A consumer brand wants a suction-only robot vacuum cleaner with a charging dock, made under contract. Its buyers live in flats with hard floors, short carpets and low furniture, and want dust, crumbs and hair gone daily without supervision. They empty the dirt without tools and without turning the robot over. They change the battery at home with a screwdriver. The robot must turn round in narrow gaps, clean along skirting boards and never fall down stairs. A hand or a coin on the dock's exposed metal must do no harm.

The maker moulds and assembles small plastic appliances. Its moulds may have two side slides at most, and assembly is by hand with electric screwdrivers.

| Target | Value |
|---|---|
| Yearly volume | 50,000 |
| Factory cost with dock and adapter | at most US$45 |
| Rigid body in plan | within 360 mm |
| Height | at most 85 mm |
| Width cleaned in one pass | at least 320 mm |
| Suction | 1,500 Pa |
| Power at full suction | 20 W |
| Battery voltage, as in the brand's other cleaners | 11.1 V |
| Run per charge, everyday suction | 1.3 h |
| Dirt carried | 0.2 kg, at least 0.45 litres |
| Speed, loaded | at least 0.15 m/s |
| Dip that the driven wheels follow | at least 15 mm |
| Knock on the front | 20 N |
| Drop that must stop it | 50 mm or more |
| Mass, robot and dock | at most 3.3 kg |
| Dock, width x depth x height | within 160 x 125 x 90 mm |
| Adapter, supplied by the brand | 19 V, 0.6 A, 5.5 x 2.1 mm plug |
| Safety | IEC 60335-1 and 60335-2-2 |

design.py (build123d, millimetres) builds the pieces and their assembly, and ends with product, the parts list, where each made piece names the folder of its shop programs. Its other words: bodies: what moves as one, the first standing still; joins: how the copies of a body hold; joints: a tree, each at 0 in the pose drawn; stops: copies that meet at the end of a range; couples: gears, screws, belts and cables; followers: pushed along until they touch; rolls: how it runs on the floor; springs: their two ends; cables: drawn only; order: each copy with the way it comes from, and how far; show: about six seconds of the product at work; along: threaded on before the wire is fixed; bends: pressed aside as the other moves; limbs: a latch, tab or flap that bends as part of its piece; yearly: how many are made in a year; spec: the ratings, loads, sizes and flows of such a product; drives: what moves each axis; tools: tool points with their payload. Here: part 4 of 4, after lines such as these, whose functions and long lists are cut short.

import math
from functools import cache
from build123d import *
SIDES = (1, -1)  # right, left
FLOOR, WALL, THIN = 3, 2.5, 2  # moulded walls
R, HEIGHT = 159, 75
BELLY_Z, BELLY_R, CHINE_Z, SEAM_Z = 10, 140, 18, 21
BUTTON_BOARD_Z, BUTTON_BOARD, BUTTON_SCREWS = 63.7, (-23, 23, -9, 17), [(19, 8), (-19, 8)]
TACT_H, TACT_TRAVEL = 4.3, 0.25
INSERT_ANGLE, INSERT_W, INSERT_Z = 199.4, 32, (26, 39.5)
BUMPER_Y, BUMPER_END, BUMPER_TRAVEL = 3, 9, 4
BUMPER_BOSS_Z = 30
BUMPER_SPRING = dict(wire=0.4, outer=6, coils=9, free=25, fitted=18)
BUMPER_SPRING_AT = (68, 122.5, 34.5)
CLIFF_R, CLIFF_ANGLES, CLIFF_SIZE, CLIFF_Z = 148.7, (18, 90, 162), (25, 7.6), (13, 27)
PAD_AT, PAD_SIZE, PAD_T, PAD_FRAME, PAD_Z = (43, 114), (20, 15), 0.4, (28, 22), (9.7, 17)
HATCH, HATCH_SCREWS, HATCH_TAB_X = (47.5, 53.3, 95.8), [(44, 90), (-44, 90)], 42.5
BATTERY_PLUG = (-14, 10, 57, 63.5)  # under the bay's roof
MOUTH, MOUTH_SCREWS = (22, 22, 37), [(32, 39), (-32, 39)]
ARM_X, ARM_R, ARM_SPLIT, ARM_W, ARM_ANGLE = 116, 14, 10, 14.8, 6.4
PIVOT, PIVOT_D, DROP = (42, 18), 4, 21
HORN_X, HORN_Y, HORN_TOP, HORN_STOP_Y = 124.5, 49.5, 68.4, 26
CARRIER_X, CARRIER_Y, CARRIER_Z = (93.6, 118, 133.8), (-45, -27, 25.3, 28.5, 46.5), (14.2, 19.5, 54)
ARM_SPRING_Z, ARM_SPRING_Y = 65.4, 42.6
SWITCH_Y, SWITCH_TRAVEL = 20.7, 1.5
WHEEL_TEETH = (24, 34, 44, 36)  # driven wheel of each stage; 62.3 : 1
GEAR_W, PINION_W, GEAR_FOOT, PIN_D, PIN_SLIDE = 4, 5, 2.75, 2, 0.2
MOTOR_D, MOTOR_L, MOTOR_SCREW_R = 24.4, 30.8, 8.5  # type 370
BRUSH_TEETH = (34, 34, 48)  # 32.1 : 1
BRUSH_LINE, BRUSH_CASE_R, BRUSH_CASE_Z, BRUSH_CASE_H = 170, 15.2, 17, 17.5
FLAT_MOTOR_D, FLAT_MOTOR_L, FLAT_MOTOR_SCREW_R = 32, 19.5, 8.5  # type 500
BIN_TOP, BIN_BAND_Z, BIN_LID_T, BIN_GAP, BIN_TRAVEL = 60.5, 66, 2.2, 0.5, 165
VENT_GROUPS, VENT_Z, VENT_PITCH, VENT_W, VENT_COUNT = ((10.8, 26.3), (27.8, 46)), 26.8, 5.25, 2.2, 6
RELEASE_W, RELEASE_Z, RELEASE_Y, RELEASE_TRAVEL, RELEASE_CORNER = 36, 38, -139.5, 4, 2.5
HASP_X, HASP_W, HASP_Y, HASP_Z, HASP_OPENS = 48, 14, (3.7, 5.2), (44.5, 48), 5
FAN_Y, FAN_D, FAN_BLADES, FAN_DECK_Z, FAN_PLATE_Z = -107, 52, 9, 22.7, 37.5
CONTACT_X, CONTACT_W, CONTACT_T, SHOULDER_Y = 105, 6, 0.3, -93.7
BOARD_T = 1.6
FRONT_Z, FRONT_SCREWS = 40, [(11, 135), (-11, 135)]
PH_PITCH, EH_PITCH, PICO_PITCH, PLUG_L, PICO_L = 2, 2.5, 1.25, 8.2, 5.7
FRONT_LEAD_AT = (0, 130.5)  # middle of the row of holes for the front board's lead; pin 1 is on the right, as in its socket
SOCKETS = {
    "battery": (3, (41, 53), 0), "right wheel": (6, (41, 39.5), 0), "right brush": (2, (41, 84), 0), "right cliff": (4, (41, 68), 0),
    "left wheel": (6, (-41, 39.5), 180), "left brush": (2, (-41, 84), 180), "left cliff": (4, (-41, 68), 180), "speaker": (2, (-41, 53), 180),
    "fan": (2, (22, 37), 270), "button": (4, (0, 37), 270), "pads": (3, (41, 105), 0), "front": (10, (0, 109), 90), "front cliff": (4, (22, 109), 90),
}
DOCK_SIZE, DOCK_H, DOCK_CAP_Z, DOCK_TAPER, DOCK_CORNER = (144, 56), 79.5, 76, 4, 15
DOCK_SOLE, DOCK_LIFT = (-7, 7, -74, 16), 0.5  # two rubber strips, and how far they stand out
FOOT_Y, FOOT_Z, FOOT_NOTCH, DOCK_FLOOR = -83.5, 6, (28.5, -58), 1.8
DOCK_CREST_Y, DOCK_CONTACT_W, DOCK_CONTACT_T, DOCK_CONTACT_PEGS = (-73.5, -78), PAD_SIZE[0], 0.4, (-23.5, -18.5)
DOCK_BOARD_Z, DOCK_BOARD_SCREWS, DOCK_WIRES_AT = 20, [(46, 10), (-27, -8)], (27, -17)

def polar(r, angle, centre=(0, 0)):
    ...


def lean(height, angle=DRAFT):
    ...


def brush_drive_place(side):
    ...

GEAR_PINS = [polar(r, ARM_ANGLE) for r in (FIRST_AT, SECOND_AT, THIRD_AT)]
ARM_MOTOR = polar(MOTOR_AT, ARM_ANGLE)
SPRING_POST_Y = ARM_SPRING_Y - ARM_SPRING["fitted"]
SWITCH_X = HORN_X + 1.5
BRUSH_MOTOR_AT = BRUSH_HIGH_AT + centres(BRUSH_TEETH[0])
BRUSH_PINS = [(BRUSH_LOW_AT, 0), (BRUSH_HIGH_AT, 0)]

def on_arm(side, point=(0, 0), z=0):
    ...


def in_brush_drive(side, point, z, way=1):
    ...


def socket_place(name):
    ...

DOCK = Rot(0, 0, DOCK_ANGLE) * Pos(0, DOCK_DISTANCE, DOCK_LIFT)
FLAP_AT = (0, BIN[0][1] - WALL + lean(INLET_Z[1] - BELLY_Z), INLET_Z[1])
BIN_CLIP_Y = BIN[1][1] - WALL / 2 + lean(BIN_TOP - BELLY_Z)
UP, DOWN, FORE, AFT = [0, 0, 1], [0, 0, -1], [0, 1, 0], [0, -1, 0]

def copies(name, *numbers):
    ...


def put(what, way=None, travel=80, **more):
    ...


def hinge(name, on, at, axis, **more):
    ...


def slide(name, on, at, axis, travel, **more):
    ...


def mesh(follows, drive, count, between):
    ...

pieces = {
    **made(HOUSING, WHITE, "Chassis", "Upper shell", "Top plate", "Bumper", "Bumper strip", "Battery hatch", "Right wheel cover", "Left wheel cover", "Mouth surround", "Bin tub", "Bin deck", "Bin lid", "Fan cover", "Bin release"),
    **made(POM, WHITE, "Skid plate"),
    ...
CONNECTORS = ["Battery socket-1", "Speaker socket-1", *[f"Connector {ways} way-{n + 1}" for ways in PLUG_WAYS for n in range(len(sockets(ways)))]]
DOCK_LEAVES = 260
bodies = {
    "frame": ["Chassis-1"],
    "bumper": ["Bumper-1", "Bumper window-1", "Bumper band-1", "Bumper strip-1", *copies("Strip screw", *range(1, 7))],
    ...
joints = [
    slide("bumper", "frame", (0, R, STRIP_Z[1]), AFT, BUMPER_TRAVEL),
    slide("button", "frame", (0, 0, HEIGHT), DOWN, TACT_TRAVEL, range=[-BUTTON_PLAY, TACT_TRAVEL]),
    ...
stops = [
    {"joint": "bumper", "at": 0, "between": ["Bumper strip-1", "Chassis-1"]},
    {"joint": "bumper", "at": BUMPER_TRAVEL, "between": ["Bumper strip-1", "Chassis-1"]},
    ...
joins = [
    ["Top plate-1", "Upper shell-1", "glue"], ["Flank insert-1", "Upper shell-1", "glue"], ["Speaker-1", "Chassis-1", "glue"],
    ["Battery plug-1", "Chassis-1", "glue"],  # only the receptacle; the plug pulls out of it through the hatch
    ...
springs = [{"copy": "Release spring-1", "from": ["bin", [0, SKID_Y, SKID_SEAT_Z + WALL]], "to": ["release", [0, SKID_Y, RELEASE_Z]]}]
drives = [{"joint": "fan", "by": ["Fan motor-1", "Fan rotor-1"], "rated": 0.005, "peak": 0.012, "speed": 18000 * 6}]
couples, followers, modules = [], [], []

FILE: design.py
for n, (s, side) in enumerate(zip(SIDES, ("right", "left")), 1):
    case, lid, carrier = (f"{side.title()} {name}-1" for name in ("gear case", "gear lid", "carrier"))
    out, inward, x_axis = [s, 0, 0], [-s, 0, 0], (1, 0, 0)
    two, three = (2 * n - 1, 2 * n), range(3 * n - 2, 3 * n + 1)
    low_gear, high_gear = copies("Second gear", 2 * n + 1, 2 * n + 2)
    arm, wheel, brush = f"{side} arm", f"{side} wheel", f"{side} brush"
    bodies |= {
        arm: [case, lid, f"Wheel motor-{n}", *copies("Gear pin", *three), *copies("Axle bush", *two), *copies("Wheel motor screw", *two), *copies("Gear lid screw", *three)],
        wheel: [f"Wheel hub-{n}", f"Tyre-{n}", f"Wheel axle-{n}", f"Output gear-{n}"],
        f"{side} third gear": [f"Third gear-{n}"], f"{side} second gear": [f"Second gear-{n}"], f"{side} first gear": [f"First gear-{n}"],
        f"{side} wheel rotor": [f"Wheel rotor-{n}", f"Motor pinion-{n}"],
        f"{side} lift switch": [f"Lift switch plunger-{n}"],
        brush: [f"Brush gear-{n}", f"Brush hub-{n}", *copies("Tuft", *three)],
        f"{brush} low gear": [low_gear], f"{brush} high gear": [high_gear], f"{brush} rotor": [f"Brush rotor-{n}", f"Motor pinion-{n + 2}"],
    }
    joints += [
        hinge(arm, "frame", (s * ARM_X, *PIVOT), x_axis, range=[0, DROP], lifted=True),
        hinge(wheel, arm, on_arm(s), x_axis),
        *[hinge(f"{side} {name}", arm, on_arm(s, p, GEAR_FOOT), x_axis) for name, p in zip(("first gear", "second gear", "third gear", "wheel rotor"), [*GEAR_PINS, ARM_MOTOR])],
        slide(f"{side} lift switch", "frame", (s * HORN_X, HORN_STOP_Y, CARRIER_Z[2] + 2.9), AFT, SWITCH_TRAVEL),
        hinge(brush, "frame", brush_drive_place(s).position, UP),
        *[hinge(f"{brush} {name}", "frame", in_brush_drive(s, p, BRUSH_CASE_H / 2).position, UP) for name, p in zip(("low gear", "high gear", "rotor"), [*BRUSH_PINS, (BRUSH_MOTOR_AT, 0)])],
    ]
    stops += [{"joint": arm, "at": at, "between": [case, carrier]} for at in (0, DROP)]
    followers += [{"joint": f"{side} lift switch", "between": [f"Lift switch plunger-{n}", case], "toward": -1}]
    couples += [
        mesh(f"{side} third gear", wheel, WHEEL_TEETH[3], [f"Third gear-{n}", f"Output gear-{n}"]),
        mesh(f"{side} second gear", f"{side} third gear", WHEEL_TEETH[2], [f"Second gear-{n}", f"Third gear-{n}"]),
        mesh(f"{side} first gear", f"{side} second gear", WHEEL_TEETH[1], [f"First gear-{n}", f"Second gear-{n}"]),
        mesh(f"{side} wheel rotor", f"{side} first gear", WHEEL_TEETH[0], [f"Motor pinion-{n}", f"First gear-{n}"]),
        mesh(f"{brush} low gear", brush, BRUSH_TEETH[2], [low_gear, f"Brush gear-{n}"]),
        mesh(f"{brush} high gear", f"{brush} low gear", BRUSH_TEETH[1], [high_gear, low_gear]),
        mesh(f"{brush} rotor", f"{brush} high gear", BRUSH_TEETH[0], [f"Motor pinion-{n + 2}", high_gear]),
    ]
    drives += [  # motor torque x ratio, at 0.9 a stage; the peaks are those of the current limits, which spare the teeth
        {"joint": wheel, "by": [f"Wheel motor-{n}", f"Wheel rotor-{n}"], "rated": 0.1, "peak": 0.39, "speed": 530},
        {"joint": brush, "by": [f"Brush motor-{n}", f"Brush rotor-{n}"], "rated": 0.04, "peak": 0.15, "speed": 960},
    ]
    spring_x, spring_y, spring_z = BUMPER_SPRING_AT
    springs += [
        {"copy": f"Arm spring-{n}", "from": ["frame", [s * HORN_X, SPRING_POST_Y, ARM_SPRING_Z]], "to": [arm, [s * HORN_X, ARM_SPRING_Y, ARM_SPRING_Z]]},
        {"copy": f"Bumper spring-{n}", "from": ["frame", [s * spring_x, spring_y, spring_z]], "to": ["bumper", [s * spring_x, spring_y + BUMPER_SPRING["fitted"], spring_z]]},
    ]
    joins += [
        *[[part, case, "press"] for part in copies("Gear pin", *three) + copies("Axle bush", *two)],
        [f"Motor pinion-{n}", f"Wheel rotor-{n}", "press"], [f"Motor pinion-{n + 2}", f"Brush rotor-{n}", "press"],
        [f"Output gear-{n}", f"Wheel axle-{n}", "press"], [f"Wheel hub-{n}", f"Wheel axle-{n}", "press"], [f"Tyre-{n}", f"Wheel hub-{n}", "press"],
        [f"Pivot pin-{n}", f"Pivot bracket-{n}", "press"], [f"Lift switch case-{n}", carrier, "glue"],
        *[[pin, f"Brush case-{n}", "press"] for pin in copies("Brush gear pin", *two)],
        [f"Brush hub-{n}", f"Brush gear-{n}", "press"], *[[tuft, f"Brush hub-{n}", "overmould"] for tuft in copies("Tuft", *three)],
        [f"Charging pad-{n}", "Chassis-1", "snap"], [f"Bay contact-{n}", "Chassis-1", "clamp"], [f"Bin contact-{n}", "Bin tub-1", "clamp"],
        [f"Light barrier-{n}", "Front board-1", "solder"], [f"Dock sole-{n}", "Dock base-1", "glue"], ["Dock base-1", f"Dock contact-{n}", "stake"],
    ]
    modules += [
        {"group": f"{side} output", "steps": [put(f"Wheel axle-{n}"), put(f"Output gear-{n}", out, 10)]},
        {"group": wheel, "steps": [put(f"Wheel hub-{n}"), put(f"Tyre-{n}", out, 25)]},
        {"group": f"{side} wheel motor", "steps": [put([f"Wheel motor-{n}", f"Wheel rotor-{n}"])]},
        {"group": arm, "steps": [
            put(case), put(f"Axle bush-{two[0]}", inward, 10), put(f"Axle bush-{two[1]}", out, 20),
            put(f"@{side} wheel motor", inward, 20), put(copies("Wheel motor screw", *two), out, 20), put(f"Motor pinion-{n}", out, 20), put(copies("Gear pin", *three), out, 20),
            put([f"First gear-{n}", f"Third gear-{n}"], out, 20), put(f"Second gear-{n}", out, 20), put(f"@{side} output", out, 35),
            put(lid, out, 15), put(copies("Gear lid screw", *three), out, 15), put(f"@{wheel}", inward, 25)]},
        {"group": f"{side} wheel module", "steps": [
            put(carrier), put(f"@{arm}", DOWN), put(f"Pivot bracket-{n}", inward, 25), put(f"Bracket screw-{n}", UP, 50), put(f"Pivot pin-{n}", out, 50),
            put([f"Lift switch case-{n}", f"Lift switch plunger-{n}"], UP, 20), put(f"Arm spring-{n}", UP, 20)]},  # its hooks drop into open notches
        {"group": f"{brush} lid", "steps": [
            put(f"Brush case lid-{n}"), put([f"Brush motor-{n}", f"Brush rotor-{n}"], UP, 15), put(copies("Brush motor screw", *two), DOWN, 15), put(f"Motor pinion-{n + 2}", DOWN, 15)]},
        {"group": f"{brush} drive", "steps": [
            put(f"Brush case-{n}"), put(copies("Brush gear pin", *two), UP, 25), put(f"Brush gear-{n}", UP, 35), put(low_gear, UP, 25), put(high_gear, UP, 25),
            put(f"@{brush} lid", UP, 25), put(copies("Brush lid screw", *two), UP, 30)]},
        {"group": brush, "steps": [put(copies("Tuft", *three)), put(f"Brush hub-{n}", in_place="poured")]},  # the hub is injection-moulded over the tufts
    ]

order = [
    *modules,
    {"group": "caster", "steps": [put("Caster cup-1"), put("Caster stem-1", UP, 20)]},
    {"group": "roller", "steps": [put("Caster roller-1"), put("Roller pin-1", [1, 0, 0], 30)]},
    {"group": "mouth", "steps": [put("Mouth surround-1"), put("Scraper-1", DOWN, 10)]},
    {"group": "duct", "steps": [put("Suction duct-1"), put("Inlet gasket-1", AFT, 10)]},
    *[{"group": f"cliff sensor {n}", "steps": [put(f"Cliff case-{n}"), put(copies("Cliff lens", 2 * n - 1, 2 * n), DOWN, 10), put(f"Cliff board-{n}", UP, 15)]} for n in (1, 2, 3)],
    {"group": "main board", "steps": [put("Main board-1"), put(CONNECTORS, UP, 10)]},
    {"group": "front board", "steps": [put("Front board-1"), put(copies("Light barrier", 1, 2), DOWN, 10)]},
    {"group": "button board", "steps": [put("Button board-1"), put(["Tactile switch body-1", "Tactile switch button-1"], UP, 10)]},
    {"group": "shell", "steps": [
        put("Upper shell-1"), put("Flank insert-1", [*polar(1, INSERT_ANGLE), 0], 10), put("@button board", DOWN, 60), put(copies("Button board screw", 1, 2), DOWN, 60)]},
    {"group": "bumper", "steps": [put("Bumper-1"), put("Bumper window-1", FORE, 160), put("Bumper band-1", FORE, 160), put(copies("Bumper spring", 1, 2), AFT, 15)]},
    {"group": "hatch", "steps": [put("Battery hatch-1"), put("Battery pad-1", UP, 10)]},
    {"group": "fan", "steps": [put("Fan plate-1"), put(["Fan motor-1", "Fan rotor-1"], UP, 20), put(copies("Fan motor screw", 1, 2), DOWN, 15), put("Impeller-1", DOWN, 15)]},
    {"group": "filter", "steps": [put("Filter frame-1"), put("Pleat pack-1", AFT, 15), put("Filter gasket-1", AFT, 15), put("Foam filter-1", FORE, 15)]},
    {"group": "lid", "steps": [put("Bin lid-1"), put("Lid gasket-1", DOWN, 25)]},
    {"group": "bin", "steps": [
        put("Bin tub-1"), put("Skid plate-1", DOWN, 15), put("Skid screw-1", DOWN, 20), put("Inlet flap-1", path=[[0, -5, 0], [0, 0, 40]]), put("Fan gasket-1", UP, 50), put("Fan housing-1", UP, 50), put("Bin deck-1", UP, 15),
        put("@fan", UP, 50), put(copies("Fan screw", 1, 2, 3), UP, 50), put(copies("Bin contact", 1, 2), [0, lean(1), 1], 35), put("Release spring-1", UP, 50), put("Bin release-1", UP, 40),
        put("@filter", UP, 55), put("@lid", UP, 25), put("Fan cover-1", UP, 30), put(copies("Fan cover screw", 1, 2), UP, 15), put(copies("Bin screw", 1, 2), DOWN, 60)]},
    {"group": "dock board", "steps": [put("Dock board-1"), put(["Dock socket-1", "Dock baffle-1"], UP, 10)]},
    {"group": "dock cap", "steps": [put("Dock cap-1"), put("Dock light pipe-1", DOWN, 15)]},
    put("Chassis-1"),
    put(copies("Charging pad", 1, 2), DOWN, 15), put([f"@cliff sensor {n}" for n in (1, 2, 3)], UP, 60),
    put(copies("Bay contact", 1, 2), UP, 35), put("Speaker-1", UP, 40),
    put("@mouth", DOWN, 15), put("@duct", UP, 60), put(copies("Duct screw", 1, 2), UP, 60),
    put("@caster", DOWN, 45), put("Stem clip-1", [-1, 0, 0], 8), put("@roller", DOWN, 25),
    put("@right wheel module", UP), put("@left wheel module", UP), put("@right brush drive", UP), put("@left brush drive", UP), put(copies("Drive screw", *range(1, 11)) + copies("Bracket screw", 3, 4), UP),
    put("@front board", UP, 50), put("@main board", UP, 30), put(copies("Board screw", *range(1, 7)), UP, 40), put("Eye hood-1", UP, 30), put(copies("Hood screw", *range(1, 5)), UP, 40),
    put("@bin", AFT, BIN_TRAVEL + 5), put("Bay roof-1", UP, 20), put("@shell", UP, 60), put(copies("Shell screw", *range(1, 9)), DOWN), put("Start button-1", UP, 10), put("Top plate-1", UP, 10),
    put("@bumper", FORE, 165), put("Bumper strip-1", DOWN, 45), put(copies("Strip screw", *range(1, 7)), DOWN, 30),  # the bumper is held in against its springs, with 3 N, until the strip's hooks are in their forks
    put("Battery plug-1", DOWN, 50), put("Battery-1", DOWN, 50), put("@hatch", DOWN, 20, turn={"at": [0, HATCH[1], BELLY_Z], "axis": [-1, 0, 0], "angle": 60}),
    put(["Right wheel cover-1", "Left wheel cover-1"], DOWN, 20), put(copies("Cover screw", *range(1, 9)), DOWN, 25),
    put(["@right brush", "@left brush"], DOWN, 20),
    {"group": "dock", "steps": [
        put("Dock base-1"), put(copies("Dock sole", 1, 2), DOWN, 10), put(copies("Dock contact", 1, 2), UP, 10), put("@dock board", UP, 60), put(copies("Dock board screw", 1, 2), UP, 60),
        put("Dock housing-1", UP), put("Dock window-1", UP, 60), put("@dock cap", UP, 60), put(copies("Dock screw", 1, 2), DOWN)]},
    put("@dock", FORE, 80),
]


def lead(d, colour, *points, body="frame", ends_on=None, start=None, end=None):
    """A cable through points; start and end give the way that it leaves and arrives."""
    points = [Vector(p) for p in points]
    ways = [(b - a).normalized() + (c - b).normalized() for a, b, c in zip(points, points[1:], points[2:])]
    ways = [Vector(start) if start else points[1] - points[0], *ways, Vector(end) if end else points[-1] - points[-2]]
    on = [body] * (len(points) - 1) + [ends_on or body]
    return {"d": d, "finish": f"{colour} plastic", "through": [[b, list(p), list(w.normalized())] for b, p, w in zip(on, points, ways)]}


def side_by_side(points, count, d, across):
    """The paths of cores that lie side by side along points; `across` is the way that they are spread at the first."""
    points, across, steps = [Vector(p) for p in points], Vector(across), []
    for a, b in zip([points[0], *points], [*points[1:], points[-1]]):
        way = (b - a).normalized()
        across = (across - way * across.dot(way)).normalized()
        steps.append(across * d)
    return [[p + step * (k - (count - 1) / 2) for p, step in zip(points, steps)] for k in range(count)]


def harness(socket, pins, d, *points, side=1, tags=None, **more):
    """Cores from those pins of a plug on the main board, through the points, and on to their tags if they have any."""
    place, ways = socket_place(socket), SOCKETS[socket][0]
    pitch, length, height = {"battery": (EH_PITCH, PLUG_L, 2.4), "speaker": (PICO_PITCH, PICO_L, 1.8)}.get(socket, (PH_PITCH, PLUG_L, 2.4))
    paths = side_by_side([place.position, *[(side * x, y, z) for x, y, z in points]], len(pins), d, place.y_axis.direction)
    mouths = [(place * Pos(length, (pin - (ways + 1) / 2) * pitch, height)).position for pin in pins]
    return [lead(d, CORE_COLOURS[pin - 1], mouths[k], *paths[k][1:], *[tags[k]] if tags else [], start=place.x_axis.direction, **more) for k, pin in enumerate(pins)]


# Rails
#   19 V 0.6 A: adapter, dock socket, dock board (fuse, switch, beacons, lamp), dock contacts, charging pads, "pads" lead, charger on the main board.
#     The dock's contacts carry only a 0.5 mA probe until it finds the robot's 10k across them; a short or over 0.7 A switches them off again
#   11.1 V, 3 A slow fuse: battery with its protection board, its plug in the bay, "battery" lead (plus, minus, thermistor), main board
#   3.3 V 0.5 A: step-down converter on the main board, for the controller, radio and sensors. It runs from the dock, so that an empty pack is woken and charged,
#     or from the pack through a latch that the start button sets and the controller holds; let go, the robot is off and draws about 30 uA
# Loads and sensors
#   wheel motors, 1.1 A stalled: an H-bridge each, which chops at 0.53 A; "wheel" leads (two motor cores, 3.3 V, ground, encoder, lift switch)
#   brush motors, 0.6 A stalled: a low-side switch each, over one shunt that tells the controller of a jam; "brush" leads, red on the motor's plus tag.
#     The left socket has its poles the other way round, so that the brushes turn against each other and both sweep inward
#   fan, 1.2 A: a low-side switch; "fan" lead, bay contacts, bin contacts, two wires in the bin
#   cliff sensors: "cliff" leads (3.3 V, ground, signal, pulsed cathode); only the difference between lit and dark counts as floor, so daylight can't pass for it
#   obstacle and wall eyes, dock receivers, bumper barriers: "front" lead; start button and lamp: "button" lead; "speaker" lead
#   Soldered lead ends get a bead of hot-melt as relief, and long leads are taped to the ribs; neither is drawn
#   There are no brakes and no emergency stop: the button, a dropped wheel or a cliff makes the controller cut all drives.
CORE_COLOURS = ("red", "black", "yellow", "white", "blue", "green", "orange", "grey", "purple", "brown")
PACK_LEAD = [(BATTERY_PLUG[0], 60.2, 44), (-26, 59.3, 44), (-31.5, 58.8, 39.5), (-26, 58.5, 35.3), (12, 58.5, 35.3), (24, 59.3, 38), (30, 65.4, 40)]  # long enough to lay the pack beside its hatch
FRONT_LEAD_HOLES = [(FRONT_LEAD_AT[0] + (5.5 - pin) * PH_PITCH, FRONT_LEAD_AT[1], FRONT_Z + BOARD_T) for pin in range(1, 11)]
cables = [
    *harness("battery", (1, 2, 3), 1.3, (56, 53.5, 59), (61, 59, 56), (55, 66, 53.4), (42, 68, 53.4), (30, 67.5, 53.4), (22, 62.5, 52), (18, 60.5, 47), (BATTERY_PLUG[1], 60.2, 44)),
    *[lead(1.3, colour, *path) for colour, path in zip(CORE_COLOURS, side_by_side(PACK_LEAD, 3, 1.3, FORE))],
    *harness("button", range(1, 5), 0.8, (-1, 23, 60), (-10, 18.5, 60.5), (-40, 20, 61), (-58, 19.5, 61), (-64, 14.5, 61), (-58, 10, 60.5), (-30, 10.5, 59), (-7, 12, 58.8), (0, 12, BUTTON_BOARD_Z)),  # slack to lift the shell
    *harness("front", range(1, 11), 0.8, (0, 126, 57), (*FRONT_LEAD_AT, 51), tags=FRONT_LEAD_HOLES),
    *harness("front cliff", range(1, 5), 0.8, (24, 122.5, 56.5), (27, 124, 48), (29, 124, 40), (28.5, 131, 34), (23, 141, 33), (16, 147, 32), (10, CLIFF_R, 29.3)),
    *harness("pads", [1], 1.4, (55, 105, 57), (57, 108, 48), (55, 113, 30), (52.9, 114, PAD_Z[1])),
    *harness("pads", [2], 1.4, (54, 104.5, 58), (56, 103, 52), (49, 102.5, 46), (0, 102, 44), (-26, 104, 41), (-33, 111, 30), (-33.1, 114, PAD_Z[1])),
    *harness("speaker", (1, 2), 0.8, (70, 56, 60), (110, 58, 59), (129, 56, 59), (136, 42, 59), (135, 10, 59), (135, -12, 58), (140, -30, 51), (146.3, -42.5, 42), side=-1),
    *[core for pin, s, turn in ((2, 1, [(25, 22, 59), (36, 18, 57)]), (1, -1, [(-19, 22, 58), (-9, 19, 54.5), (30, 18, 54)]))
      for core in harness("fan", [pin], 1.4, *turn, (64, 17, 54), (76, 14, 51), (78.5, 5, 48), (84, -10, 45), (89, -32, 45), (93, -56, 45), (102, -80, 48), (CONTACT_X, SHOULDER_Y + 1.4, 49), side=s)],
    *[lead(1.4, colour, (s * CONTACT_X, BIN_CLIP_Y - 1.7, 53), (s * 98, -107, 52.5), (s * 80, -110, 52), (s * 14, FAN_Y, 52), body="bin") for s, colour in zip(SIDES, ("black", "red"))],
    *[lead(1.4, colour, *[(DOCK * Pos(s * x, y, z)).position for x, y, z in ((*DOCK_WIRES_AT, DOCK_BOARD_Z), (29, -16.5, 13), (35, -16, 8), (37.5, -16, DOCK_FLOOR + DOCK_CONTACT_T))], body="dock") for s, colour in zip(SIDES, ("red", "black"))],
]
for s, side in zip(SIDES, ("right", "left")):
    motor_tags = [(in_brush_drive(s, (BRUSH_MOTOR_AT, 0), BRUSH_CASE_H + THIN, -1) * Pos(-10, y, -FLAT_MOTOR_L - 2.5)).position for y in (-3, 3)]  # plus, minus
    switch_tags = [(s * x, SWITCH_Y - 4.2, CARRIER_Z[2] + 3.5) for x in (SWITCH_X, SWITCH_X - 5.08)[::s]]
    cables += [
        *harness(f"{side} wheel", range(1, 6), 0.9, (57, 38, 58), (62, 32, 51), (66, 33, 43), (72, 37, 43), (ARM_X - MOTOR_L - 5.6, 38.6, 44.8), side=s, ends_on=f"{side} arm"),  # slack for the arm's swing
        *harness(f"{side} wheel", (4, 6), 0.8, (62, 36, 61), (80, 26, 61), (104, 20.5, 60), (116, 17.5, 61), side=s, tags=switch_tags),
        *harness(f"{side} brush", (1, 2), 1.1, (62, 84.5, 60.3), side=s, tags=motor_tags),
        *harness(f"{side} cliff", range(1, 5), 0.8, (70, 66, 60), (100, 63, 56), (117, 63, 47), (124, 63, 37), (132, 59.5, 34), (138, 56.4, 29.3), side=s),
    ]

product = {
    "name": "Robot vacuum cleaner with charging dock",
    "yearly": 50000,
    "pieces": pieces, "bodies": bodies, "joins": joins, "joints": joints, "stops": stops, "couples": couples, "followers": followers, "springs": springs, "drives": drives, "cables": cables, "order": order,
    "rolls": {"along": FORE, "wheels": [["right wheel", "Tyre-1"], ["left wheel", "Tyre-2"], ["caster roller", "Caster roller-1"]]},
    "limbs": [{"name": "flap", "of": "Inlet flap-1", "box": [[-30, -25, -1], [30, 1, 2]], "at": [0, FLAP_AT[1] - 0.5, FLAP_AT[2] + 1], "axis": [-1, 0, 0], "range": [0, 60]},
              *[{"name": f"{side} hasp", "of": "Bin lid-1", "box": [[s * HASP_X - HASP_W, HASP_Y[0] - 0.1, HASP_Z[0] - 1], [s * HASP_X + HASP_W, HASP_Y[1] + 1, BIN_TOP - 0.2]],
                 "at": [s * HASP_X, sum(HASP_Y) / 2, BIN_TOP - 0.2], "axis": [1, 0, 0], "range": [0, HASP_OPENS]} for s, side in zip(SIDES, ("right", "left"))]],
    "bends": [[f"Tuft-{k + 1}", f"{part}-{k // 3 + 1}"] for k in range(6) for part in ("Tyre", "Wheel hub")],  # a dropped wheel
    "tools": [{"on": "Bin tub-1", "at": [0, -35, 30], "payload_kg": 0.2}],
    "show": [
        {"move": {"button": TACT_TRAVEL}, "seconds": 0.2},
        {"move": {"button": 0, "roll": -DOCK_LEAVES, "dock": DOCK_LEAVES}, "seconds": 1.5},
        {"move": {"roll": -80, "dock": 80, "right brush": 1440, "left brush": -1440, "fan": 7200}, "seconds": 2.2, "steady": True},
        {"move": {"bumper": BUMPER_TRAVEL}, "seconds": 0.2},
        {"move": {"bumper": 0, "roll": -200, "dock": 200, "right brush": 2160, "left brush": -2160, "fan": 10800}, "seconds": 1.2, "steady": True},
        {"move": {"release": RELEASE_TRAVEL}, "seconds": 0.3},
        {"move": {"bin": 50}, "seconds": 0.7},
    ],
    "spec": {
        "grams": 2800 + 155,
        "size": [None, None, DOCK_LIFT + DOCK_H], "volts": 11.1,
        "watts": 20, "run_hours": 1.3,  # the 20 Wh pack lasts one hour at full suction, and 1.3 at the usual 15 W
        "flows": [{"of": "air", "bar": 0.015, "in": [0, sum(MOUTH[1:]) / 2, BELLY_Z + 1], "out": [*polar(R - 1, 288), VENT_Z + 3 * VENT_PITCH], "open": {"flap": 60}, "bore": VENT_W}],
        "loads": [{"on": "Bumper-1", "newtons": 20, "way": AFT, "at": [0, R + BUMPER_Y, BUMPER_BOSS_Z]}],
    },
}
